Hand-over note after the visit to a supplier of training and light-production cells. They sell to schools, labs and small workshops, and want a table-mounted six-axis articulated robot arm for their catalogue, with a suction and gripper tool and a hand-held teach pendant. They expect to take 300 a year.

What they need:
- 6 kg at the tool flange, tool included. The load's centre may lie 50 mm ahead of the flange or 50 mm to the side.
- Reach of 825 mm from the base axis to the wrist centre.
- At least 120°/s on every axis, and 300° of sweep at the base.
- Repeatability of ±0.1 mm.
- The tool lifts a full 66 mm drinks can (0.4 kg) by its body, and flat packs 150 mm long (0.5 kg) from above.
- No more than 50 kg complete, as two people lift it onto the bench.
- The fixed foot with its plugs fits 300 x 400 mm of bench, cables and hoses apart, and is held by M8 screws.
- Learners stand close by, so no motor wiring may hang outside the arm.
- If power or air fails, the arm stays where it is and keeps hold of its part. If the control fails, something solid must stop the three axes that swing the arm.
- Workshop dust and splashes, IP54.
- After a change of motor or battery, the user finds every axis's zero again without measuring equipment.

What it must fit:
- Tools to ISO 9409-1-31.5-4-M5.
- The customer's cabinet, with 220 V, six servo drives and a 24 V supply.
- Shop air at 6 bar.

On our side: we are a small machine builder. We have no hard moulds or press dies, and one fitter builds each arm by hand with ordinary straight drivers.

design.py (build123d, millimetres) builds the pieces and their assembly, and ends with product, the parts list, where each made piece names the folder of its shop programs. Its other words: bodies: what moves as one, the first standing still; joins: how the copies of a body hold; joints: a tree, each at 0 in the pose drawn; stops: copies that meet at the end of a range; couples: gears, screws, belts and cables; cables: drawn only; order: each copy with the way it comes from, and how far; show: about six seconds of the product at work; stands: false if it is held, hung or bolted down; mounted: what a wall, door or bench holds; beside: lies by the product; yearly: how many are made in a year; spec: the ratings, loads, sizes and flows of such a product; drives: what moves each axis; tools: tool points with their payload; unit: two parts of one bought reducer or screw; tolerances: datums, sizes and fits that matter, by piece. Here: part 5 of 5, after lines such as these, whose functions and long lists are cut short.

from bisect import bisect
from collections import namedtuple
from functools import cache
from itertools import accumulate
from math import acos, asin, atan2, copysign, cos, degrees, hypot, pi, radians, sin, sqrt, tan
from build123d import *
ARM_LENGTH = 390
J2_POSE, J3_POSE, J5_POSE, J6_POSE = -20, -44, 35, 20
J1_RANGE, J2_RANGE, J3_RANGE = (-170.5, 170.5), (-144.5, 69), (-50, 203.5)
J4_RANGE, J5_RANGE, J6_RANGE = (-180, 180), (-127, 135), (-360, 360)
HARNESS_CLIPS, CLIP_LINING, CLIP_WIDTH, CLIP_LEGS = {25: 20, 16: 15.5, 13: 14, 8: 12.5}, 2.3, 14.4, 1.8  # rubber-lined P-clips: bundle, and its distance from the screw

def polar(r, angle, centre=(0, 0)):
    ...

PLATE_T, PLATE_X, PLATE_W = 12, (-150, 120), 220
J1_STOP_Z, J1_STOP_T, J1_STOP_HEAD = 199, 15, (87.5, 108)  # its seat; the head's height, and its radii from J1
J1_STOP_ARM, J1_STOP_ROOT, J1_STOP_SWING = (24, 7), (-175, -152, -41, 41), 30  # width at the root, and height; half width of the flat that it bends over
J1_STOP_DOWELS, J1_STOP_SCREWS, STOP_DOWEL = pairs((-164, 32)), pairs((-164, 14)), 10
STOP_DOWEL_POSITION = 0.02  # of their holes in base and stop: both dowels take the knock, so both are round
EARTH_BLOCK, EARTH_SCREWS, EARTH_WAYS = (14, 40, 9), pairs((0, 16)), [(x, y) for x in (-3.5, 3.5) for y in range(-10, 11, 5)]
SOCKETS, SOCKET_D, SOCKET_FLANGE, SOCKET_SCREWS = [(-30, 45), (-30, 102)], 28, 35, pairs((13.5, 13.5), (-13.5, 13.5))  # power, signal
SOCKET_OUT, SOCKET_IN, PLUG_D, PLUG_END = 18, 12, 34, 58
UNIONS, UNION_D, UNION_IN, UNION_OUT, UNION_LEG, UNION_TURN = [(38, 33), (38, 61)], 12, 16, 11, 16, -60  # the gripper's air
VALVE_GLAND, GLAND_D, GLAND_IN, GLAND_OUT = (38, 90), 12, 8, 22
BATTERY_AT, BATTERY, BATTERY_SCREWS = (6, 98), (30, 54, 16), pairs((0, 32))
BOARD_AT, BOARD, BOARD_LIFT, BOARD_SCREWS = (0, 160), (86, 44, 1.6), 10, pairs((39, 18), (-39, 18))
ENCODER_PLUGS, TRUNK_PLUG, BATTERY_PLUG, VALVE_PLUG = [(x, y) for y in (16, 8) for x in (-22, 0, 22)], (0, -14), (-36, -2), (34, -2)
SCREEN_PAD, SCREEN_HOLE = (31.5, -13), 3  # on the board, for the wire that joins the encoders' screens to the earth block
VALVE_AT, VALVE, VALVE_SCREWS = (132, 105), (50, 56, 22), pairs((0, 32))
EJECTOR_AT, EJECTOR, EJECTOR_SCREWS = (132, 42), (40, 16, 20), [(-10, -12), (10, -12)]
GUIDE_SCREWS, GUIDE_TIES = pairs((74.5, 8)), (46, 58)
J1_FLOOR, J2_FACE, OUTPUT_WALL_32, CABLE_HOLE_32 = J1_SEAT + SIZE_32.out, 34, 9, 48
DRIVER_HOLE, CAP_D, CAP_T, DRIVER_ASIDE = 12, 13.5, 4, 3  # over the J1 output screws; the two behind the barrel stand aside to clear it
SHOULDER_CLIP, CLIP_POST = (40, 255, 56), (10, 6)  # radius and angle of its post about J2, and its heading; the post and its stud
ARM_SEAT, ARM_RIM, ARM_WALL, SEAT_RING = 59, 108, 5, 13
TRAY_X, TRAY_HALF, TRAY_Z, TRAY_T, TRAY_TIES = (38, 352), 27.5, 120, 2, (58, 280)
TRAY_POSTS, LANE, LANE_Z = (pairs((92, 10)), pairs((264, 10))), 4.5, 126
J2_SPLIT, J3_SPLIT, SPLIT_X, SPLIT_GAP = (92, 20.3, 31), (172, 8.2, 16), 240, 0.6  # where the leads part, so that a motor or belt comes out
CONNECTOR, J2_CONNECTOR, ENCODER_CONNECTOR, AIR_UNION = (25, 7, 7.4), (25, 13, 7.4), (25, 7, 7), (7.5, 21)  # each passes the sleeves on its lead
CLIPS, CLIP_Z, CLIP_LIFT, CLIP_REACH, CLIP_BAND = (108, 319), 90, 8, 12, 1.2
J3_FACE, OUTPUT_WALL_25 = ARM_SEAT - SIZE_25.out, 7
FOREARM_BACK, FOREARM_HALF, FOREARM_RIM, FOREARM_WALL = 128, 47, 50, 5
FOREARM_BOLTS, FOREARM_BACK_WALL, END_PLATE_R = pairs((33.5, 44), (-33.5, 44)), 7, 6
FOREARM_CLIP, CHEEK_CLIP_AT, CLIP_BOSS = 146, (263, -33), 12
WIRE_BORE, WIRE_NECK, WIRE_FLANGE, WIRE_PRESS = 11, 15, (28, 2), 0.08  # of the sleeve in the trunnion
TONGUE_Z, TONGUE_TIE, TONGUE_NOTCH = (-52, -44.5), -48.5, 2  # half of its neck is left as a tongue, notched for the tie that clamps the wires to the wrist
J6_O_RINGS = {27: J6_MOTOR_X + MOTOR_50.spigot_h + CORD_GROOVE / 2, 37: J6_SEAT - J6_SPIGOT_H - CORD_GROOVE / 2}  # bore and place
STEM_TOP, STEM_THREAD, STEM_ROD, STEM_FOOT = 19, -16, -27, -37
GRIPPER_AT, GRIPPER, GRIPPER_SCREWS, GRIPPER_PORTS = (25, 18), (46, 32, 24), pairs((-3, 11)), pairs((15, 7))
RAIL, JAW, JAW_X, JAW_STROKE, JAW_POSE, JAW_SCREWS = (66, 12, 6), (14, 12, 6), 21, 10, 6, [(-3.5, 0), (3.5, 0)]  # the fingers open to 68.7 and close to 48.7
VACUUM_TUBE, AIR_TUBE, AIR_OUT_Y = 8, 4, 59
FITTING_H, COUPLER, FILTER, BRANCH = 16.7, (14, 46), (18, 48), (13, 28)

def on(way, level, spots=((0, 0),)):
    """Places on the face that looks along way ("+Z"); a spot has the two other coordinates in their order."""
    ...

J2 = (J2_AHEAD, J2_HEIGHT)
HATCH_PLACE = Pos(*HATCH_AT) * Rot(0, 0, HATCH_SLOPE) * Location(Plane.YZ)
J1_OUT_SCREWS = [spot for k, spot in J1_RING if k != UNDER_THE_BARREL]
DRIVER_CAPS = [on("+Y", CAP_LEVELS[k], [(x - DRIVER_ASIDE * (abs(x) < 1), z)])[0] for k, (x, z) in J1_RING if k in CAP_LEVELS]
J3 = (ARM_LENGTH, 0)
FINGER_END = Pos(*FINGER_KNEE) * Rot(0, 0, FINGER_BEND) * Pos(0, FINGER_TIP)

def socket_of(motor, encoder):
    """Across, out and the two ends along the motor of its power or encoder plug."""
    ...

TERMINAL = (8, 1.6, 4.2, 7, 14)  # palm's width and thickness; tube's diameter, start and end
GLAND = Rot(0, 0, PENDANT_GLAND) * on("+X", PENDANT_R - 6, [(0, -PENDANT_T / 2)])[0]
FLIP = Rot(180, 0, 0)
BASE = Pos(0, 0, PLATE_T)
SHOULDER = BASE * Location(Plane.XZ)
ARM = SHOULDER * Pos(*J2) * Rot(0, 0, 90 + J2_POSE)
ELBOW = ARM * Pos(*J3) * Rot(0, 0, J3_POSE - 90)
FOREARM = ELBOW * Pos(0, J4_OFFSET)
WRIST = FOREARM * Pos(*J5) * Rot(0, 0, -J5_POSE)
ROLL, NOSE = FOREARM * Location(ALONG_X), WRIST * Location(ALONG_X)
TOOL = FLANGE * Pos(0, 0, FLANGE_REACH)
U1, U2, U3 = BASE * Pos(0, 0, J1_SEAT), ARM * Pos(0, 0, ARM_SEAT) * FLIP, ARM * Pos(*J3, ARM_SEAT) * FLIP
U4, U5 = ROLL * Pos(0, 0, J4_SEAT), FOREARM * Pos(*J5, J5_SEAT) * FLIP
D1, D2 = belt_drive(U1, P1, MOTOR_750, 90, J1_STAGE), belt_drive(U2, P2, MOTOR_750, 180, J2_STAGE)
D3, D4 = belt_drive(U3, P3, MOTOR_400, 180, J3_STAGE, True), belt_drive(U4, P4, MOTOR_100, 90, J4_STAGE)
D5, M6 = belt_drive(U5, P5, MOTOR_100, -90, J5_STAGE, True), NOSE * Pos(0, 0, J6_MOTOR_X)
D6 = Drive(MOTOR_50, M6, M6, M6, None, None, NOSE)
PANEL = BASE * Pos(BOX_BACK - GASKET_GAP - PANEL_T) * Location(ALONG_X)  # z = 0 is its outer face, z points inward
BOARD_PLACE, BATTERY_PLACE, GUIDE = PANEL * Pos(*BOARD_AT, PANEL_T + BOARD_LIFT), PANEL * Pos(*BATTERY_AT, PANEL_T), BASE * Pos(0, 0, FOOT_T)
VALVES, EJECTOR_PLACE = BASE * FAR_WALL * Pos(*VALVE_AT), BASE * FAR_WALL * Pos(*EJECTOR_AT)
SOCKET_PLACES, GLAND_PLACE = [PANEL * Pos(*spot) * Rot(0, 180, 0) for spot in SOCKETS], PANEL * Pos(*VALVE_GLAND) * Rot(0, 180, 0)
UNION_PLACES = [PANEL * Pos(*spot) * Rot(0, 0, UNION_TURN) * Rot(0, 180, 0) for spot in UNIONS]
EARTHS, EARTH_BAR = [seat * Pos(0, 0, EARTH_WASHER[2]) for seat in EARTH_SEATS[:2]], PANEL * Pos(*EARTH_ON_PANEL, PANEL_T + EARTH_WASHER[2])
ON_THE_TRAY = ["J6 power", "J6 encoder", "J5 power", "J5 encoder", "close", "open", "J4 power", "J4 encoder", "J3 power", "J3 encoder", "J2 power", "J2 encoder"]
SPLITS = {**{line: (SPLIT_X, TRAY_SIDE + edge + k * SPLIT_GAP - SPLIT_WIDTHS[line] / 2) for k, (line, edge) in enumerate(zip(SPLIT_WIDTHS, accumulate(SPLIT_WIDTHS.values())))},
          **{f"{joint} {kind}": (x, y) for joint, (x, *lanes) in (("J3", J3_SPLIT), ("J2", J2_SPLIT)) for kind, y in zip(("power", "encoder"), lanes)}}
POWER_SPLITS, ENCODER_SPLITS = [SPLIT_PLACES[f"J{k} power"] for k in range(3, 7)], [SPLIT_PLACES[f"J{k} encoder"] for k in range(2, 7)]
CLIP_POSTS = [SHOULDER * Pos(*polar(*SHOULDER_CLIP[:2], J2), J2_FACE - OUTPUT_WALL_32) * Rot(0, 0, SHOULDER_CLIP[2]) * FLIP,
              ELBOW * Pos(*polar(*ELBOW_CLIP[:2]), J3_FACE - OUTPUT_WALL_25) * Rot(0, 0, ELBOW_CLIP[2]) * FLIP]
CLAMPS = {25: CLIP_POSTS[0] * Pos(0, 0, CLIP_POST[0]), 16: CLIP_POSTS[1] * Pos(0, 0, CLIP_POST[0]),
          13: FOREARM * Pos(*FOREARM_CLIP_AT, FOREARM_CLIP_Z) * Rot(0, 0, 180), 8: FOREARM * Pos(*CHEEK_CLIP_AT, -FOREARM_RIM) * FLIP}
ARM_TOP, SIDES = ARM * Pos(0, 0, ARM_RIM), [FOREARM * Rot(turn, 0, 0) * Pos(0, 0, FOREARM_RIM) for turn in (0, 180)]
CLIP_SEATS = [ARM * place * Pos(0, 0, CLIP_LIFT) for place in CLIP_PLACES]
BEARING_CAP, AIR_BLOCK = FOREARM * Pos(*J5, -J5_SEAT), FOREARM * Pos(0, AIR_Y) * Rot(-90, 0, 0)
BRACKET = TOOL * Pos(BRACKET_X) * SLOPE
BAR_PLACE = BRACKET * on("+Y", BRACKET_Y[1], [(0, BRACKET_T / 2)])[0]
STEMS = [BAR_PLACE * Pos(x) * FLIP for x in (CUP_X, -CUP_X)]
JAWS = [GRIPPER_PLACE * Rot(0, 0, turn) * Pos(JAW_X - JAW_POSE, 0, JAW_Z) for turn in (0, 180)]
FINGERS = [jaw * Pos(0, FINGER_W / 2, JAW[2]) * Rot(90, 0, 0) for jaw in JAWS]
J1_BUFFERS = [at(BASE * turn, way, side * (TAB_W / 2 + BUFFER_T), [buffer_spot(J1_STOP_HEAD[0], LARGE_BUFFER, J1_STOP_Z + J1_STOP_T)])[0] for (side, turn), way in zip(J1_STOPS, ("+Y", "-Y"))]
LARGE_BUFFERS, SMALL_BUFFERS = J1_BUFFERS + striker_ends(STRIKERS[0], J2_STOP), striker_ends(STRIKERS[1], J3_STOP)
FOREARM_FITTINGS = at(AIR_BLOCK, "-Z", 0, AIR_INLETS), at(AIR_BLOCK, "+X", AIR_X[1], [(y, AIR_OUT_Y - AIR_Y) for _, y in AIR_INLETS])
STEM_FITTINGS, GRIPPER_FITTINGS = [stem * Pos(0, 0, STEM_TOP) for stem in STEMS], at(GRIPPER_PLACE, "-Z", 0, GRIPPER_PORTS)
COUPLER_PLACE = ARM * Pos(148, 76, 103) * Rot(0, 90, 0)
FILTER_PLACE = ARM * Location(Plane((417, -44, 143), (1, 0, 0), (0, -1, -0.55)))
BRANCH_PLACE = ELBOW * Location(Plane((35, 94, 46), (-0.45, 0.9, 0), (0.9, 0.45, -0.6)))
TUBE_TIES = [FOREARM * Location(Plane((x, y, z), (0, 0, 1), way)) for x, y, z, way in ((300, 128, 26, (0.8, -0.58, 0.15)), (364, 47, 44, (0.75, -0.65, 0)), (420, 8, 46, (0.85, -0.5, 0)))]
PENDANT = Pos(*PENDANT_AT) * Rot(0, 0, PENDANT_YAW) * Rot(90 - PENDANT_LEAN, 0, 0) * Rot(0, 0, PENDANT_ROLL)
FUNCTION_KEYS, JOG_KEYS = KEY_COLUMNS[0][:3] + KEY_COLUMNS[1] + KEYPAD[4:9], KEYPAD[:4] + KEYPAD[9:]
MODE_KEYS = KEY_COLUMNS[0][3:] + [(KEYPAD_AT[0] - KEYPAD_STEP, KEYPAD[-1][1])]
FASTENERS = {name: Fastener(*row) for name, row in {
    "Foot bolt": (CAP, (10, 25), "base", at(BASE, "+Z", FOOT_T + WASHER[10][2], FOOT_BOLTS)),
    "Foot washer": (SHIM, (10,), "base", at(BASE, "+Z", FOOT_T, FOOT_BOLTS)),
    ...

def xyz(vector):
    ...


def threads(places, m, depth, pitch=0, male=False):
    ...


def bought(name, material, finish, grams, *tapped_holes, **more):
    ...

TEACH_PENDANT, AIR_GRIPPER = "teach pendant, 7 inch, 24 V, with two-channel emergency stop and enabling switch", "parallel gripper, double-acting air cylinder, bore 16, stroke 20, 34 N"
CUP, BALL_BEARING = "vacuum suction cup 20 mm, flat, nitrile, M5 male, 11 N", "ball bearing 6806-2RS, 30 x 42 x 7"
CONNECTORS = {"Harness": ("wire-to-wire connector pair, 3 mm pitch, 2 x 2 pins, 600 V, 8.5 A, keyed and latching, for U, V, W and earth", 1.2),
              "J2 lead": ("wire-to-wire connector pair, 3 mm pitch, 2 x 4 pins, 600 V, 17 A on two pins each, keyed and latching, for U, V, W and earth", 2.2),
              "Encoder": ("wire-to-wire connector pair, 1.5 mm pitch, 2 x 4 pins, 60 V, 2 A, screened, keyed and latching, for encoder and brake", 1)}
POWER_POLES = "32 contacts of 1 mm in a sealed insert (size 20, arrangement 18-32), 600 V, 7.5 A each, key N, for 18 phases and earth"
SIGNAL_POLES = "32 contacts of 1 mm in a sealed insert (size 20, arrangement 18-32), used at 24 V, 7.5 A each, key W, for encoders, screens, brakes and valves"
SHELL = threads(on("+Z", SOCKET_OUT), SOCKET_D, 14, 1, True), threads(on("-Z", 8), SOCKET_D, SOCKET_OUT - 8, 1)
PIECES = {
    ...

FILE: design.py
    "Earth washer": bought("toothed lock washer DIN 6798 A, 4.3 x 8 x 0.5, for M4", "steel", "zinc steel", 0.13),
    "J1 plate washer": bought("heavy plain washer DIN 7349, 5.3 x 15 x 2, for M5", "steel", "zinc steel", 2.4),
    "Earth block": bought("earth terminal block, brass, 10 ways to 2.5 mm2, 32 A, two M4", "brass", "nickel", 37, threads(on("-Z", 0, EARTH_SCREWS), 4, 7)),
    **{f"{name} {half}": bought(pair, "pa66", "black plastic", grams) for name, (pair, grams) in CONNECTORS.items() for half in ("socket", "plug")},
    "Air union": bought("miniature push-in union, 4 mm tube, 10 bar", "plastic", "white plastic", 1.5),
    "Board post": bought("hexagon standoff M3 x 10, 5.5 across flats, brass", "brass", "nickel", 1.7, threads(on("+Z", BOARD_LIFT), 3, BOARD_LIFT)),
    "Clip post": bought("hexagon spacer M5 x 10 with 6 mm stud, steel", "steel", "zinc steel", 4, threads(on("+Z", CLIP_POST[0]), 5, 8), threads(on("+Z", 0), 5, CLIP_POST[1], male=True)),
    **{f"Harness clip {d}": bought(f"cushioned loop clamp for a {d} mm harness, steel with EPDM lining, 14.4 wide, M5", "steel", "black rubber", grams) for d, grams in zip(HARNESS_CLIPS, (11.5, 8.5, 7.5, 5.8))},
    **{f"{name} tray post": bought(f"hexagon spacer M3 x {length} with 6 mm stud, brass", "brass", "nickel", length / 5, threads(on("+Z", length), 3, 9), threads(on("+Z", 0), 3, 6, male=True))
       for name, length in (("Short", 32), ("Long", 40))},
    "Power socket": bought(f"circular flange socket {SOCKET_D} mm, {POWER_POLES}", "zinc", "chrome", 60, SHELL[0]),
    "Signal socket": bought(f"circular flange socket {SOCKET_D} mm, {SIGNAL_POLES}", "zinc", "chrome", 60, SHELL[0]),
    "Power plug": bought(f"circular cable plug {SOCKET_D} mm with cable clamp, {POWER_POLES}", "zinc", "chrome", 105, SHELL[1]),
    "Signal plug": bought(f"circular cable plug {SOCKET_D} mm with cable clamp, {SIGNAL_POLES}", "zinc", "chrome", 105, SHELL[1]),
    "Bulkhead elbow": bought("push-in bulkhead elbow M12x1, 4 mm tube, 10 bar", "brass", "brass", 30, threads(on("+Z", 0), UNION_D, UNION_IN, 1, True)),
    "Cable gland": bought("cable gland M12x1.5, for 3 to 6.5 mm, IP68", "pa6", "black plastic", 4, threads(on("+Z", 0), GLAND_D, GLAND_IN, 1.5, True)),
    "Encoder battery": bought("lithium thionyl chloride battery pack 3.6 V, 5.2 Ah, primary, fused, with lead and plug", "plastic", "black plastic", 48),
    "Valve block": bought("solenoid valve block, two-coil 5/2, normally open 2/2 and normally closed 2/2, 24 V 4 x 1 W, 8 bar, IP65, non-return inlet, silencers, push-in ports", "aluminium", "light grey plastic", 130),
    "Ejector": bought("vacuum ejector, nozzle 1 mm, 24 l/min, with non-return valve, blow-off port and silencer, push-in ports", "plastic", "black plastic", 20),
    "Sealing cap": bought("rubber blanking plug 13.5 x 4, for a 12 mm hole", "nitrile rubber", "white rubber", 0.7),

    "Bundle tie": bought("cable tie 4.8 x 200, nylon, 220 N", "pa66", "black plastic", 1.1, flexible=True),
    "Harness tie": bought("cable tie 3.6 x 200, nylon, 180 N", "pa66", "black plastic", 0.8, flexible=True),
    **{name: bought("cable tie 3.6 x 100, nylon, 180 N", "pa66", "black plastic", 0.4, flexible=True) for name in ("Tube tie", "Wrist tie")},
    "Tube clip": bought("nylon P-clip 8 mm, 10 wide, M4, black", "pa6", "black plastic", 0.75, flexible=True),
    "Clip spacer": bought("nylon spacer 4.2 x 8 x 8", "pa6", "black plastic", 0.4),
    "Tube coupler": bought("push-in union, straight, 8 mm tube", "plastic", "white plastic", 9),
    "Vacuum filter": bought("in-line vacuum filter, push-in, 8 mm tube", "plastic", "white plastic", 14),
    "Tube branch": bought("push-in Y reducer, 8 mm to 2 x 4 mm tube", "plastic", "black plastic", 7),
    "Push-in fitting": bought("push-in pneumatic fitting M5, 4 mm tube, straight, 10 bar", "brass", "nickel", 7.7, threads(on("+Z", 0), 5, 4, male=True)),
    "Cup stem": bought("sprung suction cup holder M8x1, stroke 6, M5 ports", "brass", "nickel", 18, threads(on("+Z", STEM_TOP), 8, STEM_TOP - STEM_THREAD, 1, True), threads(on("+Z", STEM_TOP) + on("-Z", STEM_FOOT), 5, 6)),
    "Cup fitting": bought(CUP, "brass", "nickel", 2.2, threads(on("-Z", 0), 5, 4.5, male=True)), "Suction cup": bought(CUP, "nitrile rubber", "black rubber", 0.85),
    "Gripper": bought(AIR_GRIPPER, "aluminium", "grey aluminium", 125, threads(on("-Z", 0, GRIPPER_PORTS), 5, 6)),
    "Gripper jaw": bought(AIR_GRIPPER, "stainless steel", "bright steel", 10, threads(on("+Z", JAW[2], JAW_SCREWS), 3, JAW[2] + 0.5)),
    "Finger cap": bought("rubber end cap for flat bar 8 x 4, 15 long", "nitrile rubber", "black rubber", 1),
    **{name: bought(TEACH_PENDANT, "plastic", finish, grams) for name, finish, grams in (
        ("Pendant case", "#222326 plastic", 1100), ("Pendant screen", "#8f97a6 plastic", 150), ("Pendant dial", "white plastic", 15), ("Emergency stop", "#c0281e plastic", 30),
        ("Function key", "#d9d24a plastic", 0.3), ("Mode key", "#4f9a52 plastic", 0.3), ("Jog key", "#b4bcc2 plastic", 0.3))},
}


def copies(*names):
    """Each copy of a fastener; any other name stands for its first copy, or for the one that it numbers."""
    return [copy for name in names for copy in ([f"{name}-{k + 1}" for k in range(len(FASTENERS[name].places))] if name in FASTENERS else [name if name.rsplit("-")[-1].isdigit() else f"{name}-1"])]


def several(name, last, first=1):
    return [f"{name}-{k}" for k in range(first, last + 1)]


MOTORS = {"J1": "750 W-1", "J2": "750 W-2", "J3": "400 W-1", "J4": "100 W-1", "J5": "100 W-2", "J6": "50 W-1"}
PINIONS = {"J1": "Motor pulley 19-1", "J2": "Motor pulley 19-2", "J3": "Motor pulley 14-1", "J4": "Motor pulley 8-1", "J5": "Motor pulley 8-2", "J6": "J6 wave generator-1"}
WHEELS = {"J1": "Pulley 48-1", "J2": "Pulley 48-2", "J3": "Pulley 36-1", "J4": "Pulley 45-1", "J5": "Wrist pulley-1"}
DRIVES = dict(zip(MOTORS, (D1, D2, D3, D4, D5, D6)))
SEALING_CAPS = several("Sealing cap", len(DRIVER_CAPS))
TRAY_SOCKETS, TRAY_PLUGS = (several(f"Harness {half}", len(POWER_SPLITS)) + copies(f"J2 lead {half}") + several(f"Encoder {half}", len(ENCODER_SPLITS)) for half in ("socket", "plug"))
PENDANT_PARTS = copies("Pendant case", "Pendant screen", "Pendant dial", "Emergency stop") + several("Function key", len(FUNCTION_KEYS)) + several("Mode key", len(MODE_KEYS)) + several("Jog key", len(JOG_KEYS))


def motor_case(joint):
    return [f"{part} {MOTORS[joint]}" for part in ("Stator", "Brake", "Encoder")]


def carried(joint):
    return [*motor_case(joint), f"{joint} reducer housing", f"{joint} motor plate", f"{joint} belt"]


BODIES = {
    "base": ["Base"],
    "shoulder": ["Shoulder", "Stop tab", "Hatch", "Joint cover-1", "J1 reducer output", "J2 reducer output", "Earth terminal-2", "Earth washer-2", "Clip post-1", "Harness clip 25",
                 *several("Cable sleeve 34", 2), *SEALING_CAPS],
    "arm": ["Upper arm", "Arm gasket", "Arm cover", "Cable tray", *carried("J2"), *carried("J3"), "O-ring 115-2", "O-ring 90", "J2 striker", "J3 striker", "Tube coupler", "Vacuum filter",
            *TRAY_SOCKETS, *TRAY_PLUGS, *several("Large buffer", 4, 3), *several("Small buffer", 2),
            *(copy for name in ("Short tray post", "Long tray post", "Harness tie", "Air union", "Clip spacer", "Tube clip") for copy in several(name, 2))],
    "elbow": ["Elbow", "Elbow cap", "Joint cover-2", "J3 reducer output", "Cable sleeve 27", "O-ring 64", "J4 ring", "Tube branch", "Clip post-2", "Harness clip 16", *carried("J4")],
    "forearm": ["Forearm", "J4 reducer output", "Cable sleeve 17", "J4 hub", "End plate", "Air block", "Bearing cap", "Bearing outer ring", "Harness clip 13", "Harness clip 8", *carried("J5"),
                *several("Forearm gasket", 2), *several("Forearm cover", 2), *several("Push-in fitting", 4), *several("Tube tie", len(TUBE_TIES))],
    "wrist": ["Wrist", "Wrist cap", "J5 reducer output", "Trunnion", "Trunnion sleeve", "Wrist tie", "Bearing inner ring", "J6 adapter", "J6 reducer housing", *motor_case("J6"),
              *(f"O-ring {bore}" for bore in J6_O_RINGS)],
    "flange": ["Tool flange", "J6 reducer output", "Tool block", "Bar bracket", "Cup bar", "Gripper", *several("Cup stem", 2), *several("Cup fitting", 2), *several("Suction cup", 2), *several("Push-in fitting", 8, 5)],
    **{f"{side} jaw": [f"{name}-{k}" for name in ("Gripper jaw", "Finger", "Finger tip", "Finger cap")] for k, side in ((1, "right"), (2, "left"))},
    **{f"{joint} input": [f"{joint} reducer input", wheel] for joint, wheel in WHEELS.items()},
    **{f"{joint} rotor": [f"Rotor {motor}", PINIONS[joint]] for joint, motor in MOTORS.items()},
}


# ======== Joints
def toward(place, way=(0, 0, 1)):
    return xyz((place * Pos(*way)).position - place.position)


def hinge(name, parent, child, place, limits=None, pose=0):
    return {"name": name, "type": "hinge", "on": parent, "moves": child, "at": xyz(place.position), "axis": toward(place), **({"range": [end - pose for end in limits]} if limits else {})}


CARRIERS = {"J1": "base", "J2": "arm", "J3": "arm", "J4": "elbow", "J5": "forearm", "J6": "wrist"}
RATIOS = {"J1": -80, "J2": -100, "J3": 100, "J4": -50, "J5": -80, "J6": -50}  # about the reducer's own axis
RATINGS = {"J1": (118, 304, 297.5), "J2": (137, 333, 138.5), "J3": (67, 157, 166), "J4": (16, 34, 367.5), "J5": (22, 43, 187.5), "J6": (5.4, 17, 600)}
JAW_RANGE = [-JAW_POSE, JAW_STROKE - JAW_POSE]
# The ranges are the controller's, which brakes ahead of them. Half a degree past each end, J1 to J3 run onto rubber buffers, and a millimetre later onto steel; J4 to J6 have no hard stop.
# At peak torque the rubber bears about 7 MPa, and the cast lugs of J2 and J3 about 110.
# The vacuum tube's loop allows all of J1 and J2. While this tool's outer tubes are on, the controller holds J4 and J6 to 120 degrees each way
JOINTS = [
    hinge("J1", "base", "shoulder", U1, J1_RANGE), hinge("J2", "shoulder", "arm", ARM, J2_RANGE, J2_POSE), hinge("J3", "arm", "elbow", ELBOW, J3_RANGE, J3_POSE),
    hinge("J4", "elbow", "forearm", U4, J4_RANGE), hinge("J5", "forearm", "wrist", WRIST * FLIP, J5_RANGE, J5_POSE), hinge("J6", "wrist", "flange", TOOL, J6_RANGE),
    *(hinge(f"{joint} input", CARRIERS[joint], f"{joint} input", DRIVES[joint].input) for joint in WHEELS),
    *(hinge(f"{joint} rotor", CARRIERS[joint], f"{joint} rotor", DRIVES[joint].rotor) for joint in MOTORS),
    *({"name": f"{side} jaw", "type": "slide", "on": "flange", "moves": f"{side} jaw", "at": xyz(place.position), "axis": toward(place, (-1, 0, 0)), "range": JAW_RANGE} for side, place in zip(("right", "left"), JAWS)),
]


# ======== Harness. Each line keeps its lane in the bundle: eight in a ring, and the arm's own four outside it.
# A line has no sheath: it is four loose, greased ETFE wires or pairs of 1.35 to 1.7 mm, which slide on each other, and is taped only where a clamp holds it.
# The clamps are closed with each joint at the middle of its range. Between them a wire has 280 free at J1, 185 at J2, 220 at J3, 290 at J4 and 210 at J5:
# 650 degrees a metre at most, which shears a wire's skin by 1 %, as 280 degrees a metre do to a 4 mm torsion cable.
def stop(body, frame, point, way):
    return [body, xyz((frame * Pos(*point)).position), toward(frame, Vector(*way).normalized())]


def bundle(lane, stations, across):
    """The lane's stops at these stations (body, frame, point, heading); across is its x at the first, carried on without twist."""
    stops, last = [], None
    for body, frame, point, way in stations:
        _, middle, heading = stop(body, frame, point, way)
        heading = Vector(*heading)
        if last and last.cross(heading).length > 1e-3:
            across = across.rotate(Axis((0, 0, 0), last.cross(heading)), last.get_angle(heading))
        stops.append([body, xyz(Vector(*middle) + across * lane[0] + heading.cross(across) * lane[1]), xyz(heading)])
        last = heading
    return stops


def backward(stops):
    return [[body, point, [-v for v in way]] for body, point, way in stops[::-1]]


LANES = dict(zip(ON_THE_TRAY, [*(polar(5.7, 22.5 + 45 * k) for k in (5, 6, 4, 7, 3, 0, 2, 1)), *(polar(10.2, angle) for angle in (135, 45, 105, 75))]))
THROUGH_J4, J4_RING, J4_TWIST = ["close", "open", "J5 encoder", "J6 encoder", "J6 power", "J5 power"], 4.4, -45
TRUNK_SHIFT, EARTH_LANE = 2.5, (9, 0)
# Everything from the rear panel makes a bight in the base's barrel, power on the near side and signals and air on the far side, so that the panel comes 200 back with its wires on.
BIGHT = [((-122, 49.5, 0), (1, 0, 0)), ((-72, 49.5, 0), (1, 0, 0)), ((-40, 48, 100), (0.05, 0, 1)), ((0, 48, 146), (1, 0, 0)), ((39, 47, 100), (0, 0, -1)), ((28, 47, 46), (-0.45, 0, -1))]
BIGHT_FOOT, BIGHT_LEVELS = ((1, 28, 16), (-0.35, -1, 0.15)), {-1: 46, 1: 62}
ELBOW_LOOP = [((-7, 46, 12), (-0.1, 1, -0.1)), ((-28, 67, 6), (-1, 0, -0.2)), ((-50, 43, -2), (0.1, -1, -0.3)), ((-27, 20, -13), (1, 0, -0.3))]
CHEEK_LOOP = [((298, -21, -54), (1, 0, 0.05)), ((319, 0, -53), (0, 1, 0)), ((296, 21, -51), (-1, 0, 0.1)), ((271, 6, -47), (0, -1, 0)), ((292, -9, -50), (1, 0.1, -0.35)), ((332, -1, -63), (1, 0.1, 0))]


def tray_y(line, lanes=len(ON_THE_TRAY)):
    return LANE * (ON_THE_TRAY.index(line) - (lanes - 1) / 2)


def on_the_tray(x, y, way=(1, 0, 0)):
    return stop("arm", ARM, (x, y, LANE_Z), way)


def through_the_clip(body, d, way):
    """The stations at both edges of a harness clip."""
    return [(body, CLAMPS[d], (side * way * CLIP_WIDTH / 2, -HARNESS_CLIPS[d], d / 2 + CLIP_LINING), (way, 0, 0)) for side in (-1, 1)]


def up_the_shoulder(x, y):
    return backward(bundle((x, TRUNK_SHIFT - y), [("arm", ARM, (0, 0, ARM_RIM - 1), (0, 0, -1)), ("shoulder", SHOULDER, (*J2, 28), (0, 0, -1)), *through_the_clip("shoulder", 25, -1),
                                                  ("shoulder", SHOULDER, (32, 293, 0), (-0.64, -0.76, 0)), ("shoulder", SHOULDER, (0, J1_FLOOR - 2, 0), (0, -1, 0)),
                                                  *(("base", BASE, (0, 0, z), (0, 0, -1)) for z in (GUIDE_TIES[1] + 4, GUIDE_TIES[0] - 4))],
                           Vector(*toward(ARM, (1, 0, 0)))))


def up_to_the_split(line):
    (x, y), lane, (split, beside) = LANES[line], tray_y(line), SPLITS[line]
    between = [on_the_tray(at_x, lane - LANE) for at_x in (J2_SPLIT[0] - 14, J2_SPLIT[0] + 14, J3_SPLIT[0] + 20) if at_x < split - 40]
    return up_the_shoulder(x, y) + [on_the_tray(x + 19, (2 * y + lane) / 3, (1, (lane - y) / 36, 0)), on_the_tray(TRAY_TIES[0], lane), *between, on_the_tray(split - CONNECTOR[0] / 2, beside)]


def past_the_split(line):
    return on_the_tray(SPLITS[line][0] + CONNECTOR[0] / 2, SPLITS[line][1])


def across_the_elbow(lane):
    """Down through J3, through the elbow's clip, and round the loop that takes the twist of J4."""
    x, y = lane
    return bundle((x, -y), [("arm", ARM, (*J3, ARM_RIM - 2), (0, 0, -1)), ("elbow", ARM, (*J3, J3_FACE + 14), (0, 0, -1)), ("elbow", ELBOW, (-3, -1.5, 30), (-0.25, 0, -1)),
                            *through_the_clip("elbow", 16, -1), *(("elbow", ELBOW, *station) for station in ELBOW_LOOP)], Vector(*toward(ARM, (1, 0, 0))))


def into_the_elbow(line):
    x, y = LANES[line]
    return [past_the_split(line), on_the_tray(TRAY_TIES[1], tray_y(line, 8)), on_the_tray(ARM_LENGTH + x - 20, (y + tray_y(line, 8) / 2) / 1.5), *across_the_elbow((x, y))]


def into_the_forearm(line):
    angle = 60 * THROUGH_J4.index(line) - 30
    behind, ahead = polar(J4_RING, angle - J4_TWIST), polar(J4_RING, angle)
    return into_the_elbow(line) + [stop("elbow", ROLL, (*behind, 26), (0, 0, 1)), *(stop("forearm", ROLL, (*ahead, x), (0, 0, 1)) for x in (FOREARM_BACK, FOREARM_CLIP + CLIP_WIDTH / 2))]


def plugged(joint, encoder, from_front, run=0):
    """The last stops of a motor's lead: along the motor's side, into its plug."""
    drive = DRIVES[joint]
    x, y, front, back = socket_of(drive.motor, encoder)
    end, way = (front, -1) if from_front else (back, 1)
    return [stop(CARRIERS[joint], drive.stator, (x, y - 0.3, end - way * ahead), (0, 0, way)) for ahead in ([run, 0] if run else [0])]


def in_the_barrel(side, k):
    """Lane k of the bight on that side of the J1 motor; the lanes lie two wide and four high."""
    stations = [("base", BASE, (x, side * y, z or BIGHT_LEVELS[side]), (u, side * v, w)) for (x, y, z), (u, v, w) in (*BIGHT, BIGHT_FOOT)]
    return bundle((side * LANE * (k % 2 - 0.5), LANE * (k // 2 - 1.5)), stations, Vector(0, 1, 0))


def from_power_socket(k):
    return [stop("base", SOCKET_PLACES[0], (*polar(7, 60 * k), -SOCKET_IN), (0, 0, -1)), *in_the_barrel(-1, k)]


def from_board(spot):
    return [stop("base", BOARD_PLACE, (*spot, BOARD[2]), (0, 0, 1))]


def round_the_motor(k):
    """An encoder's pairs go down behind the J1 motor and forward along its far side."""
    x, y = ENCODER_PLUGS[k]
    return from_board((x, y)) + [stop("base", BASE, (-152, x + LANE * (k // 3), BOARD_AT[1] + y - 16), (0, 0, -1)),
                                 stop("base", BASE, (-151, 24 + LANE * (k % 2), 84 + LANE * (k // 2)), (0.1, 0.6, -0.8)), *in_the_barrel(1, k + 2)]


def from_earth_block(way):
    return stop("base", EARTH_BAR, (*EARTH_WAYS[way], EARTH_BLOCK[2]), (0, 0, 1))


def earthed(terminal, body, way, *between):
    return lead(2.6, EARTH, [from_earth_block(way), *between, stop(body, terminal, (TERMINAL[4], 0, TERMINAL[2] / 2), (-1, 0, 0))])


def over_the_wing(line, encoder, *between):
    """From the tray down to a motor in the arm's belly."""
    joint = line.split()[0]
    return [past_the_split(line), *(stop("arm", ARM, *station) for station in between), *plugged(joint, encoder, True, 80 * encoder)]


def through_the_trunnion(line, y, side):
    """Past the J5 motor, through the cheek's clip, round the loop that takes the twist of J5, and along the tongue that turns with the wrist."""
    lane, trough = side * 1.9, WIRE_BORE / 2 - 2.6
    loop = bundle((lane, 0), [*through_the_clip("forearm", 8, 1), *(("forearm", FOREARM, *station) for station in CHEEK_LOOP)], Vector(*toward(FOREARM, (0, 1, 0))))
    return into_the_forearm(line) + [stop("forearm", FOREARM, (198, y, -34), (1, -0.1, -0.55)), stop("forearm", FOREARM, (232, y + 1, -53), (1, 0.15, -0.3)), *loop,
                                     *(stop("wrist", WRIST, (x, lane, z), (0, 0, 1)) for x, z in ((trough, TONGUE_Z[0]), (trough, TONGUE_Z[1]), (-side, -34)))]


def on_the_valves(point, way, frame=VALVES):
    return stop("base", frame, point, way)


def lead(d, finish, stops):
    return {"d": d, "finish": finish, "through": stops}


def loose(d, finishes, stops):
    """Four wires side by side along these stops."""
    stations, across = [(body, Location(), point, way) for body, point, way in stops], Plane((0, 0, 0), z_dir=stops[0][2]).x_dir
    return [lead(d, finish, bundle(polar(d / sqrt(2), 45 + 90 * k), stations, across)) for k, finish in enumerate(finishes)]


def power_line(joint, stops, way=None):
    """U, V, W and earth; at the rear panel the earth wire starts from that way of the earth block."""
    *phases, earth = loose(POWER_WIRES[joint], [POWER] * 3 + [EARTH], stops)
    if way is not None:
        earth["through"][0] = from_earth_block(way)
    return [*phases, earth]


def encoder_line(stops):
    """Supply, battery and brake, and the data pair in its screen."""
    return loose(PAIR, [SIGNAL] * 3 + [SCREENED], stops)


def out_of(body, place, z):
    return stop(body, place, (0, 0, z), (0, 0, 1))


def into(body, place, z):
    return stop(body, place, (0, 0, z), (0, 0, -1))


def mouth(fitting):
    return xyz((fitting * Pos(0, 0, FITTING_H - 2)).position)


def on_the_table(d):
    return d / 2 - PLATE_T


def along_the_ties(lane):
    return [stop("forearm", tie, (*lane, 0), (0, 0, 1)) for tie in TUBE_TIES]


POWER_WIRES, PAIR = dict(zip(MOTORS, (1.7, 1.7, 1.7, 1.35, 1.35, 1.35))), 1.6
POWER, SIGNAL, SCREENED, EARTH, BLACK, BLUE_TUBE = "orange plastic", "green plastic", "grey plastic", "#b5c425 plastic", "black rubber", "#1d3f94 plastic"
SERVICE_LOOP = [((-50, 104, 64), (0.85, 0.4, 0.3)), ((0, 118, 125), (0, 0.1, 1)), ((-55, 124, 178), (-1, 0, 0)), ((-112, 124, 115), (-0.2, 0, -1)),
                ((-172, 112, 34), (-0.85, -0.4, -0.3)), ((-222, 44, 44), (-0.25, -0.85, 0.45))]  # the vacuum tube's slack for all of J1 and J2, behind the base
EARTH_BIGHT = [((-151, -4, 31), (0, -0.6, -0.8)), ((-134, -20, 22.5), (1, -0.1, 0)), ((-66, -22, 22.5), (1, 0, 0)), ((-50, -8, 22.5), (0, 1, 0)), ((-66, 6, 22.5), (-1, 0, 0)), ((-142, 4, 22), (-1, 0, 0))]  # under the J1 motor
CUP_LOOPS = ([((17, 69, -18), (-1, 0.1, 0)), ((-15, 60, -32), (-0.9, -0.4, 0)), ((-38, 42, -6), (-0.2, 0, 1))],
             [((44, 62, -12), (1, 0, 0.1)), ((74, 64, -24), (0.6, -0.3, -0.75)), ((80, 42, -32), (-0.3, -0.95, 0.2)), ((64, 35, -7), (-0.35, 0.25, 0.9))])
CABLES = [
    *power_line("J1", from_power_socket(0)[:-2] + [stop("base", BASE, (0, -30, 66), (-1, 0.3, 0)), stop("base", BASE, (-50, -10, 96), (-0.5, 0.3, 1))] + plugged("J1", False, False), 0),
    *encoder_line(round_the_motor(0)[:-2] + [stop("base", BASE, (0, 30, 72), (-1, -0.3, 0)), stop("base", BASE, (-46, 12, 68), (-1, -0.5, -0.6))] + plugged("J1", True, True)),
    *(wire for k, joint in enumerate(list(MOTORS)[1:], 1) for wire in power_line(joint, from_power_socket(k) + up_to_the_split(f"{joint} power"), k)),
    *(wire for k, joint in enumerate(list(MOTORS)[1:], 1) for wire in encoder_line(round_the_motor(k) + up_to_the_split(f"{joint} encoder"))),
    *power_line("J2", over_the_wing("J2 power", False, ((127, 31.5, 125.5), (0.72, 0.69, -0.05)), ((137, 40.4, 122), (0.62, 0.5, -0.6)), ((143.5, 43.4, 104), (0.1, 0.02, -1)))),
    *encoder_line(over_the_wing("J2 encoder", True, ((122, 39.6, 122), (0.8, 0.4, -0.4)), ((134, 43, 102), (0.15, 0, -1)))),
    *power_line("J3", over_the_wing("J3 power", False, ((209, 26.5, 125.5), (0.68, 0.73, -0.05)), ((219, 34.8, 122.2), (0.62, 0.5, -0.6)), ((226, 37.3, 100), (0.1, 0, -1)))),
    *encoder_line(over_the_wing("J3 encoder", True, ((200, 26.5, 125.2), (0.7, 0.7, -0.05)), ((210, 34.6, 122), (0.62, 0.5, -0.6)), ((217.5, 37, 104), (0.12, 0, -1)))),
    *power_line("J4", into_the_elbow("J4 power")[:-1] + [stop("elbow", ELBOW, (-34, 19, -19), (0.8, -0.6, -0.15))] + plugged("J4", False, False)),
    *encoder_line(into_the_elbow("J4 encoder")[:-1] + [stop("elbow", ELBOW, (-40, 21, -11), (0.1, -1, -0.25))] + plugged("J4", True, True)),
    *power_line("J5", into_the_forearm("J5 power") + plugged("J5", False, False)),
    *encoder_line(into_the_forearm("J5 encoder") + plugged("J5", True, True)),
    *power_line("J6", through_the_trunnion("J6 power", -30, -1) + plugged("J6", False, False, 4)),
    *encoder_line(through_the_trunnion("J6 encoder", -25, 1) + plugged("J6", True, True, 16)),
    lead(2.6, EARTH, [into("base", SOCKET_PLACES[0], -SOCKET_IN), stop("base", BASE, (-152, -14, 38), (0, 1, -0.2)), *backward([from_earth_block(6)])]),
    lead(2.6, EARTH, [*from_board(SCREEN_PAD), stop("base", BASE, (-150, 28, 126), (0, -0.2, -1)), stop("base", BASE, (-150, 12, 66), (0, -0.2, -1)), *backward([from_earth_block(9)])]),
    earthed(EARTHS[0], "base", 7, *(stop("base", BASE, *station) for station in EARTH_BIGHT)),
    earthed(EARTHS[1], "shoulder", 8, stop("base", BASE, (-149, -16, 52), (0, -1, 0.2)), *in_the_barrel(-1, 6), *up_the_shoulder(*EARTH_LANE)[:6]),
    lead(1, "grey plastic", [into("base", SOCKET_PLACES[1], -SOCKET_IN), stop("base", BASE, (-156, -15, 124), (0, 0.56, 0.83))] + backward(from_board(TRUNK_PLUG))),  # 34-way ribbon, in a foil screen
    lead(3, BLACK, [stop("base", BATTERY_PLACE, (-8, 20, BATTERY[2]), (0, 0, 1)), stop("base", BASE, (-149, -15, 138), (0, -0.55, 0.85))] + backward(from_board(BATTERY_PLUG))),
    lead(4, BLACK, from_board(VALVE_PLUG) + [stop("base", BASE, (-149, 40, 136), (0, 0, -1)), stop("base", BASE, (-150, 40, 110), (0, 0, -1)), out_of("base", GLAND_PLACE, -GLAND_IN), out_of("base", GLAND_PLACE, GLAND_OUT),
                                             stop("base", BASE, (-221, 57, 97), (0, 1, 0.35)), on_the_valves((VALVE[0] / 2, 4, 11), (-1, 0, 0))]),
    lead(VACUUM_TUBE, BLUE_TUBE, [on_the_valves((14, 16, VALVE[2]), (0, 0, 1)), stop("base", BASE, (-146, 160, 76), (0, 0.5, -0.85)), stop("base", BASE, (-140, 250, on_the_table(VACUUM_TUBE)), (0.1, 1, 0))]),  # the shop's air
    *(lead(6, BLUE_TUBE, [on_the_valves((x, -VALVE[1] / 2, 11), (0, -1, 0)), on_the_valves((x, EJECTOR[1] / 2, 11), (0, -1, 0), EJECTOR_PLACE)]) for x in (-13, 13)),
    *(lead(AIR_TUBE, BLUE_TUBE, [on_the_valves((VALVE[0] / 2, 11 * k - 21, 11), (1, 0, 0)), stop("base", BASE, (-186, 76, 72 + 20 * k), (-0.35, -0.2, -1)), stop("base", union, (0, UNION_LEG, UNION_OUT), (0, -1, 0))]) for k, union in enumerate(UNION_PLACES)),
    *(lead(AIR_TUBE, BLUE_TUBE, [into("base", union, -UNION_IN), *in_the_barrel(1, k), *up_to_the_split(line), *into_the_forearm(line), into("forearm", place, FITTING_H)])
      for k, (line, union, place) in enumerate(zip(("open", "close"), UNION_PLACES, FOREARM_FITTINGS[0]))),
    *(lead(AIR_TUBE, BLUE_TUBE, [out_of("forearm", start, FITTING_H), stop("forearm", FOREARM, (238 + 11 * k, 104, 6), (0.3, 1, 0.1)), stop("forearm", FOREARM, (268 + 6 * k, 136 - 4 * k, 16 + 4 * k), (1, 0.1, 0.25)),
                                 *along_the_ties((-2.1, 4.2 * k - 2.1)), into("flange", end, FITTING_H)]) for k, (start, end) in enumerate(zip(FOREARM_FITTINGS[1], GRIPPER_FITTINGS))),
    lead(VACUUM_TUBE, "clear", [on_the_valves((-EJECTOR[0] / 2, 0, 11), (-1, 0, 0), EJECTOR_PLACE), *(stop("base", BASE, *station) for station in SERVICE_LOOP), stop("base", BASE, (-226, -6, 116), (-0.05, -0.45, 0.9)), stop("base", BASE, (-168, -77, 180), (0.88, -0.15, 0.45)),
                                stop("shoulder", BASE, (-69, -96, 240), (0.75, -0.2, 0.65)), stop("arm", ARM, (-18, 80, 117), (1, 0.3, 0)), stop("arm", CLIP_SEATS[0], (0, -CLIP_REACH, VACUUM_TUBE / 2 + CLIP_BAND), (1, 0, 0)),
                                out_of("arm", COUPLER_PLACE, -COUPLER[1] / 2), out_of("arm", COUPLER_PLACE, COUPLER[1] / 2), stop("arm", CLIP_SEATS[1], (0, -CLIP_REACH, VACUUM_TUBE / 2 + CLIP_BAND), (1, 0, 0)),
                                stop("arm", ARM, (388, 40, 144), (0.7, -0.65, 0.35)), out_of("arm", FILTER_PLACE, -FILTER[1] / 2), out_of("arm", FILTER_PLACE, FILTER[1] / 2), out_of("elbow", BRANCH_PLACE, 0), out_of("elbow", BRANCH_PLACE, 9)]),
    *(lead(AIR_TUBE, BLACK, [*(stop("elbow", BRANCH_PLACE, (0, 10 * k - 5, z), (0, 0, 1)) for z in (BRANCH[1] - 11, BRANCH[1])), stop("elbow", ELBOW, (150, 144 + 3 * k, 16 + 4 * k), (0.9, 0.42, 0)), stop("forearm", FOREARM, (262, 144 + 2 * k, 16 + 4 * k), (1, -0.1, 0.15)),
                             *along_the_ties((2.1, 4.2 * k - 2.1)), *(stop("flange", TOOL, *station) for station in loop), into("flange", STEM_FITTINGS[k], FITTING_H)])
      for k, loop in enumerate(CUP_LOOPS)),
    # The cabinet's two cables lie in bends of three diameters
    lead(12, BLACK, [out_of("base", SOCKET_PLACES[1], PLUG_END), stop("base", BASE, (-287, -47, 71), (-0.3, -0.5, -0.85)), stop("base", BASE, (-236, -92, 2), (0.85, -0.35, -0.5)),
                     stop("base", BASE, (-200, -115, on_the_table(12)), (0.55, -0.7, 0))]),
    lead(13, BLACK, [out_of("base", SOCKET_PLACES[0], PLUG_END), stop("base", BASE, (-296, 16, 27), (-0.2, 0.9, -0.35)), stop("base", BASE, (-332, 190, on_the_table(13)), (0, 1, 0))]),
    lead(11, BLACK, [out_of("base", PENDANT * GLAND, 26), *(stop("base", BASE, (x, y, on_the_table(11)), (u, v, 0)) for x, y, u, v in ((196, -178, 1, 0.15), (262, -112, 0.5, 0.85), (451, 280, 0.45, 0.9)))]),
]


# ======== Order of assembly
def put(names, frame=None, way=(0, 0, 1), travel=40):
    return {"put": [name for entry in names for name in ([entry] if entry[0] == "@" else copies(entry))], **({"from": toward(frame, way), "travel": travel} if frame else {})}


def drive_in(*names, travel=40):
    return [put([name], FASTENERS[name].places[0], travel=travel) for name in names]


def led_in(names, frame, *moves):
    return put(names) | {"path": [toward(frame, move) for move in moves]}


def laid(name, how="wound"):
    return {"put": copies(name), "in_place": how}


def group(name, *steps):
    return {"group": name, "steps": list(steps)}


def reducer(joint):
    return [f"{joint} reducer {part}" for part in ("housing", "output", "input")]


def motor_group(joint, *more):
    drive = DRIVES[joint]
    return group(f"{joint} motor", put([*motor_case(joint), f"Rotor {MOTORS[joint]}"]), put([f"{joint} motor plate"], drive.plate, travel=50), *drive_in(f"{joint} motor screw", travel=160),
                 put([PINIONS[joint]], drive.plate, travel=50), *drive_in(f"{joint} set screw", travel=70), *more)


def reducer_group(joint, *pins):
    return group(f"{joint} reducer", put(reducer(joint)), *drive_in(*pins), put([WHEELS[joint]], DRIVES[joint].input, (0, 0, -1)), *drive_in(f"{joint} pulley screw"))


def one_by_one(name, places, first=1):
    return [put([f"{name}-{k}"], place, travel=20) for k, place in enumerate(places, first)]


def clamped(d, screw, aside=0):
    return [led_in([f"Harness clip {d}"], CLAMPS[d], (0, 0, 8), (aside, 0, 0), (0, 0, 110)) if aside else put([f"Harness clip {d}"], CLAMPS[d], travel=110), *drive_in(screw, travel=110)]


def from_above(copy, spot):
    """An output screw of J1 is dropped through its hole in the shoulder, or through the hatch, and driven straight down."""
    return led_in([copy], SHOULDER, (0, 20, 0), (-DRIVER_ASIDE, 0, 0), (0, 200, 0)) if abs(spot[0]) < 1 else put([copy], BASE, travel=220)


DOWN = (0, 0, -1)
# The harness is made on a bench and hangs on the rear panel. Its small tray connectors pass the sleeves one by one, and each motor comes with its two leads plugged in.
# To change the battery, the valves' lead and two tubes are pulled off outside, and the panel is drawn back on its bights.
# Leads and tubes are threaded as their links go on, and have no step of their own
# Every screw goes in with thread lock. Floor plate, hatch, joint covers, caps and air block are set in liquid gasket. Neither is drawn
ORDER = [
    put(["Base"]), put(several("Vent plug", 2), BASE, DOWN),
    *drive_in("J1 stop dowel"), group("J1 stop", put(["J1 stop"]), *one_by_one("Large buffer", J1_BUFFERS)), put(["@J1 stop"], BASE), *drive_in("J1 stop screw"),
    *(led_in([name], BASE, (0, 0, 15), (-60, 0, 0)) for name in ("Earth washer-1", "Earth terminal-1", "Base earth screw")),

    # The J1 and J4 belts go in on their pinions, and the reducer's flangeless pulley is lowered into the slack loop. A spring balance on the plate sets the tension.
    motor_group("J1", laid("J1 belt")), led_in(["@J1 motor"], BASE, (0, 0, -4), (-230, 0, 0)), put(several("J1 plate washer", 4), BASE, travel=90), *drive_in("J1 plate screw", travel=90),
    put(["O-ring 115"], U1), *drive_in("J1 flange pin"), reducer_group("J1"), put(["@J1 reducer"], U1, travel=70), *drive_in("J1 flange screw"), put(["Cable sleeve 34-1"], U1, travel=90),
    group("shoulder", put(["Shoulder"]), *drive_in("J1 output pin", "J2 output pin"),
          *(put([name], EARTHS[1], travel=120) for name in ("Earth washer-2", "Earth terminal-2", "Shoulder earth screw", "Clip post-1")),
          put(["Stop tab"], SHOULDER, (1, 0, 0), 100), *drive_in("Tab screw", travel=100)),
    put(["@shoulder"], BASE, travel=60), *(from_above(*screw) for screw in zip(copies("J1 output screw"), J1_OUT_SCREWS)), put(SEALING_CAPS, BASE, travel=160),
    group("panel", put(["Rear panel"]), put(["Power socket", "Signal socket", "Cable gland", *several("Bulkhead elbow", 2)], PANEL, DOWN),
          put(["Encoder battery", *several("Earth washer", 4, 3), *several("Board post", 4)], PANEL), put(["Earth block"], PANEL),
          *drive_in("Socket screw", "Socket nut", "Battery screw", "Battery nut", "Union nut", "Gland nut", "Panel earth screw", "Board post screw", travel=50), put(["Junction board"], PANEL), *drive_in("Board screw")),
    put(["Panel gasket"], PANEL, DOWN), put(["@panel"], PANEL, DOWN), *drive_in("Panel screw", travel=50),
    led_in(["Harness guide"], BASE, (0, 0, 2), (-25, 0, 0), (0, 0, -130)), *drive_in("Guide screw"), laid("Bundle tie-1", "tied"), laid("Bundle tie-2", "tied"),
    put(["Floor plate"], BASE, DOWN), *drive_in("Floor screw"),
    group("plate", put(["Mounting plate"]), *drive_in("Foot dowel", "Foot diamond pin")), put(["@plate"], BASE, DOWN), *drive_in("Foot washer", "Foot bolt", travel=260),
    put(["Valve block", "Ejector"], VALVES, travel=60), *drive_in("Valve screw", travel=70),
    group("arm", put(["Upper arm"]), put(["O-ring 115-2", "O-ring 90"], U2, travel=130),
          group("J2 striker", put(["J2 striker"]), *one_by_one("Large buffer", LARGE_BUFFERS[2:], 3)), group("J3 striker", put(["J3 striker"]), *one_by_one("Small buffer", SMALL_BUFFERS)),
          reducer_group("J2", "J2 flange pin"), put(["@J2 reducer"], U2, travel=180), put(["@J2 striker"], U2, travel=130), *drive_in("J2 flange screw", "J2 striker screw", travel=140),
          reducer_group("J3", "J3 flange pin"), put(["@J3 reducer"], U3, travel=180), put(["@J3 striker"], U3, travel=130), *drive_in("J3 flange screw", "J3 striker screw", travel=140),
          put(["Cable sleeve 34-2", "Cable sleeve 27"], U2, travel=180),
          motor_group("J2"), put(["@J2 motor"], ARM, travel=180), laid("J2 belt"), *drive_in("J2 plate washer", "J2 plate screw", travel=60),
          motor_group("J3"), put(["@J3 motor"], ARM, travel=180), laid("J3 belt"), *drive_in("J3 plate washer", "J3 plate screw", travel=60),
          put(several("Short tray post", 2) + several("Long tray post", 2), ARM, travel=60), put(["Cable tray"], ARM), *drive_in("Tray screw")),
    put(["@arm"], ARM, travel=200), *drive_in("J2 output screw", travel=180), *clamped(25, "Shoulder clip screw", 15),
    group("elbow", put(["Elbow"]), *drive_in("J3 output pin")), put(["@elbow"], ARM, DOWN, 200), *drive_in("J3 output screw", travel=180),
    motor_group("J4", laid("J4 belt")), led_in(["@J4 motor"], ELBOW, (-30, 0, 0), (0, -6, 0), (-130, 0, 0)), *drive_in("J4 plate washer", "J4 plate screw", travel=130),
    put(["O-ring 64"], U4), *drive_in("J4 flange pin"), reducer_group("J4"), put(["@J4 reducer"], U4, travel=60), put(["J4 ring"], U4), *drive_in("J4 flange screw"),
    put(["Cable sleeve 17"], U4, travel=80), group("hub", put(["J4 hub"]), *drive_in("J4 output pin", "Hub pin")), put(["@hub"], U4), *drive_in("J4 output screw", travel=60),
    put(["End plate"], U4), *drive_in("End plate screw"),
    put(["Clip post-2"], CLIP_POSTS[1], travel=120), *clamped(16, "Elbow clip screw"),
    group("forearm", put(["Forearm"]),
          group("air block", put(["Air block"]), put(several("Push-in fitting", 2), FOREARM_FITTINGS[0][0]), put(several("Push-in fitting", 4, 3), FOREARM_FITTINGS[1][0])),
          put(["@air block"], AIR_BLOCK), *drive_in("Air block screw"),
          group("wrist", put(["Wrist"]), *drive_in("J5 output pin"), put(["Wrist cap"], NOSE, DOWN), *drive_in("Wrist cap screw")), put(["@wrist"], FOREARM, (1, 0, 0), 120),
          reducer_group("J5"), put(["@J5 reducer"], FOREARM), *drive_in("J5 flange screw"), *drive_in("J5 output screw", travel=100),
          group("J6 motor", put([*motor_case("J6"), "Rotor 50 W"]), group("J6 adapter", put(["J6 adapter"]), put(["O-ring 27"], NOSE, DOWN), put(["O-ring 37"], NOSE)), put(["@J6 adapter"], NOSE),
                *drive_in("J6 motor screw", travel=110), put(["J6 wave generator"], NOSE),
                *one_by_one("J6 set screw", FASTENERS["J6 set screw"].places)),
          put(["@J6 motor"], NOSE, travel=120), put(["J6 reducer housing", "J6 reducer output"], NOSE), *drive_in("J6 flange screw"),
          group("flange", put(["Tool flange"]), *drive_in("Tool pin")), put(["@flange"], NOSE), *drive_in("J6 output screw"),  # the screws draw the pin's tail into the output
          group("trunnion", put(["Trunnion"]), put(["Trunnion sleeve"], FOREARM, DOWN), put(["Bearing inner ring", "Bearing outer ring"], FOREARM, DOWN)), put(["@trunnion"], FOREARM, DOWN),
          put(["Bearing cap"], FOREARM, DOWN), *drive_in("Bearing cap screw"),
          motor_group("J5"), put(["@J5 motor"], FOREARM, travel=140), laid("J5 belt"), *drive_in("J5 plate washer", "J5 plate screw"), *clamped(8, "Cheek clip screw")),
    # J4 is rolled to bring each forearm screw over the elbow's crown, where a straight driver passes
    put(["@forearm"], U4, travel=60), *(led_in([copy], ROLL, (0, 0, -18), (0, 3 * z, 0)) for copy, (_, z) in zip(copies("Forearm screw"), FOREARM_BOLTS)), *clamped(13, "Forearm clip screw"), laid("Wrist tie", "tied"),
    *(put(pair, ARM) for pair in zip(TRAY_SOCKETS, TRAY_PLUGS)), put(several("Air union", 2), ARM), laid("Harness tie-1", "tied"), laid("Harness tie-2", "tied"),
    put(["Arm gasket"], ARM), put(["Arm cover"], ARM), *drive_in("Arm cover screw"),
    *(put([f"{name}-{k + 1}"], side, travel=120) for k, side in enumerate(SIDES) for name in ("Forearm gasket", "Forearm cover")), *drive_in("Near cover screw", "Far cover screw", travel=120),
    put(["Elbow cap"], U4, DOWN, 60), *drive_in("Elbow cap screw", travel=60), put(["Hatch"], SHOULDER * HATCH_PLACE, travel=60), *drive_in("Hatch screw", travel=60),
    put(several("Joint cover", 2), ARM, DOWN, 70), *drive_in("J2 cover screw", "J3 cover screw", travel=70),
    put(["Tool block"], TOOL), *drive_in("Tool screw"),
    group("gripper", put(["Gripper", *several("Gripper jaw", 2)]), put(several("Push-in fitting", 8, 7), TOOL, DOWN), put(several("Finger", 2), TOOL), *drive_in("Right finger screw", "Left finger screw", travel=60),
          *one_by_one("Finger tip", FINGERS), *drive_in("Right knee screw", "Left knee screw"), *(put([f"Finger cap-{k + 1}"], place * FINGER_END, (0, 1, 0), 25) for k, place in enumerate(FINGERS))),
    put(["@gripper"], TOOL), *drive_in("Gripper screw", travel=90),
    group("suction bar", put(["Cup bar"]), put(["Bar bracket"], BAR_PLACE, DOWN), *drive_in("Bar screw"),
          *(step for k in (1, 2) for step in (group(f"stem {k}", put([f"Cup stem-{k}"]), put([f"Lower stem nut-{k}"], STEMS[0]), put([f"Cup fitting-{k}", f"Suction cup-{k}"], STEMS[0], DOWN)), put([f"@stem {k}"], STEMS[0], DOWN))),
          *drive_in("Upper stem nut", travel=80), put(several("Push-in fitting", 6, 5), STEMS[0], travel=60)),
    put(["@suction bar"], BRACKET, travel=60), *drive_in("Bracket screw", "Spare screw"),
    put(several("Clip spacer", 2), CLIP_SEATS[0]), put(several("Tube clip", 2), CLIP_SEATS[0]), *drive_in("Clip screw"),
    put(["Tube coupler", "Vacuum filter", "Tube branch"], ARM, travel=120), *(laid(tie, "tied") for tie in several("Tube tie", len(TUBE_TIES))),
    put(["Power plug", "Signal plug"], PANEL, DOWN, 60), put(PENDANT_PARTS, BASE, (0, -1, 0), 120),
]


def jaws(position):
    return {"right jaw": position, "left jaw": position}


PINNED = {"Foot dowel": "Mounting plate", "Foot diamond pin": "Mounting plate", "J1 stop dowel": "Base", "J1 flange pin": "Base", "J2 flange pin": "J2 reducer housing", "J3 flange pin": "J3 reducer housing",
          "J4 flange pin": "Elbow", "Hub pin": "J4 hub", "Tool pin": "Tool flange",
          "J1 output pin": "Shoulder", "J2 output pin": "Shoulder", "J3 output pin": "Elbow", "J4 output pin": "J4 hub", "J5 output pin": "Wrist"}

product = {
    "name": "Six-axis table robot, 6 kg, with suction bar, gripper and teach pendant",
    "yearly": 300,
    "pieces": PIECES,
    "bodies": {body: copies(*names, *(name for name, fastener in FASTENERS.items() if fastener.body == body)) for body, names in BODIES.items()},
    "joins": [*([pin, f"{seat}-1", "press"] for name, seat in PINNED.items() for pin in copies(name)),
              *([copy, "Trunnion-1", "press"] for copy in copies("Wrist", "Bearing inner ring", "Trunnion sleeve")), ["Wrist tie-1", "Trunnion sleeve-1", "tie"], *([cap, "Shoulder-1", "press"] for cap in SEALING_CAPS),
              *([socket, "Cable tray-1", "glue"] for socket in TRAY_SOCKETS),
              *([copy, f"{seat}-1", "glue"] for seat, buffers in (("J1 stop", several("Large buffer", 2)), ("J2 striker", several("Large buffer", 4, 3)), ("J3 striker", several("Small buffer", 2))) for copy in buffers),
              *([f"{name}-{k}", f"{other}{k if other == 'Finger tip-' else ''}", how] for k in (1, 2)
                for name, other, how in (("Finger cap", "Finger tip-", "press"), ("Harness tie", "Cable tray-1", "tie"), ("Bundle tie", "Harness guide-1", "tie")))],
    "joints": JOINTS,
    "stops": [{"joint": f"{side} jaw", "at": end, "between": [f"Gripper jaw-{k}", "Gripper-1"]} for k, side in ((1, "right"), (2, "left")) for end in JAW_RANGE],
    "couples": [*({"follows": f"{joint} input", "drive": joint, "ratio": RATIOS[joint], "between": [f"{joint} reducer input-1", f"{joint} reducer output-1"], "unit": True} for joint in WHEELS),
                *({"follows": f"{joint} rotor", "drive": f"{joint} input", "between": [PINIONS[joint], wheel], "belt": f"{joint} belt-1"} for joint, wheel in WHEELS.items()),
                {"follows": "J6 rotor", "drive": "J6", "ratio": RATIOS["J6"], "between": ["J6 wave generator-1", "J6 reducer output-1"], "unit": True}],
    "drives": [*({"joint": joint, "by": [f"Stator {MOTORS[joint]}", f"Rotor {MOTORS[joint]}"], "rated": rated, "peak": peak, "speed": speed, "brake": True} for joint, (rated, peak, speed) in RATINGS.items()),
               *({"joint": f"{side} jaw", "by": ["Gripper-1", f"Gripper jaw-{k}"], "rated": 34, "peak": 45, "speed": 100} for k, side in ((1, "right"), (2, "left")))],
    "tools": [{"on": "Tool flange-1", "at": xyz(TOOL.position), "payload_kg": 6}],
    # Supply, from the controller's cabinet, which is left out with its breaker and the fuses of each rail:
    #   220 V AC, 3 x 5 A peak 15 A (J1, J2), 2.8 A peak 8.4 A (J3), 1.1 A peak 3.3 A (J4 to J6): six servo drives, power plug, one lead to each motor.
    #   The plug's pins bear 7.5 A: J1 to J3 have two to a phase, J4 to J6 one, and the last five are earth, with the shell.
    #   A power lead is four loose ETFE wires for 600 V, three orange and the earth: 0.75 mm2 for J1 to J3, 0.34 mm2 for J4 to J6.
    #   Earth: the power plug's earth pins and 2.5 mm2 to the earth block, which gathers the six leads' earth wires and one to each of base, shoulder and junction board.
    #   Block, wires and the board's posts sit on spots masked from the paint, block and wires on toothed washers. The other links are earthed by the motor that they carry.
    #   5 V DC, 0.6 A, and six RS-485 pairs: the drives' encoder inputs, signal plug (16 pins), junction board, one lead of four loose twisted pairs to each motor.
    #   The data pair of each lead lies in a grey spiral screen, which starts at the encoder's case, passes the shell of its tray connector and ends on pin 9 of its plug on the board.
    #   There the screens join a plane, which four plated holes and brass posts bond to the panel, a wire to the earth block, and four pins of the signal plug to the cabinet's screens.
    #   24 V DC, 2 A: six brake relays, signal plug (6 pins, and 2 returns with the valves), junction board, one pair of each encoder lead. The brakes close without current.
    #   Each lead of J2 to J6 parts at a connector of its own on the cable tray, and the gripper's air at two unions: mains and low voltage share no housing.
    #   3.6 V, 0.2 mA: the battery, through a diode on the junction board, keeps the encoders' turn counts. If they are lost, each joint is set by its zero notches.
    #   24 V DC, 0.2 A: four controller outputs, signal plug (4 pins), junction board with freewheel diodes, gland, valve block. Air at 6 bar comes in at the block.
    #   Valves and ejector stand outside and exhaust into the open. Without current the two-coil valve leaves the jaws where they are and the ejector goes on sucking;
    #   without air the non-return valves keep pressure and vacuum. The cups let go only when suction is switched off and blow-off on.
    #   24 V DC, 0.5 A: the pendant, by its own cable. Its stop button opens both channels of the safety relay, which cuts the drives and the brakes' supply.
    "cables": CABLES,
    "tolerances": {name: {"features": [{"at": [x, y, top - 1], "d": STOP_DOWEL, "position": STOP_DOWEL_POSITION} for x, y in J1_STOP_DOWELS]} for name, top in (("Base", J1_STOP_Z), ("J1 stop", J1_STOP_ARM[1]))},
    "order": ORDER,
    "show": [{"move": {"J2": -28, "J3": 16, "J5": 10, **jaws(JAW_RANGE[0])}, "seconds": 1}, {"move": jaws(JAW_RANGE[1]), "seconds": 0.4},
             {"move": {"J2": 10, "J3": 40, "J5": 25}, "seconds": 1}, {"move": {"J1": 100, "J4": 60, "J6": 90}, "seconds": 1.2},
             {"move": {"J2": -25, "J3": 25, "J4": 0, "J5": -25}, "seconds": 0.9}, {"move": jaws(JAW_RANGE[0]), "seconds": 0.3},
             {"move": {"J1": 0, "J2": 0, "J3": 0, "J5": 0, "J6": 0, **jaws(0)}, "seconds": 1.3}],
    "stands": False,
    "mounted": ["Mounting plate-1"],  # by four M8 screws, which belong to the table
    "beside": PENDANT_PARTS,
    "spec": {"grams": 40000, "volts": 220, "watts": 2150, "mates": [["Tool flange-1", "PCD 31.5"]],
             "loads": [{"on": "Tool flange-1", "newtons": 180, "way": [0, 0, -1], "at": xyz(TOOL.position)}],  # the payload at three times its weight
             "flows": [{"of": "air", "bar": 6, "in": mouth(inlet), "out": mouth(outlet), "bore": 2} for inlet, outlet in zip(*FOREARM_FITTINGS)]},
}
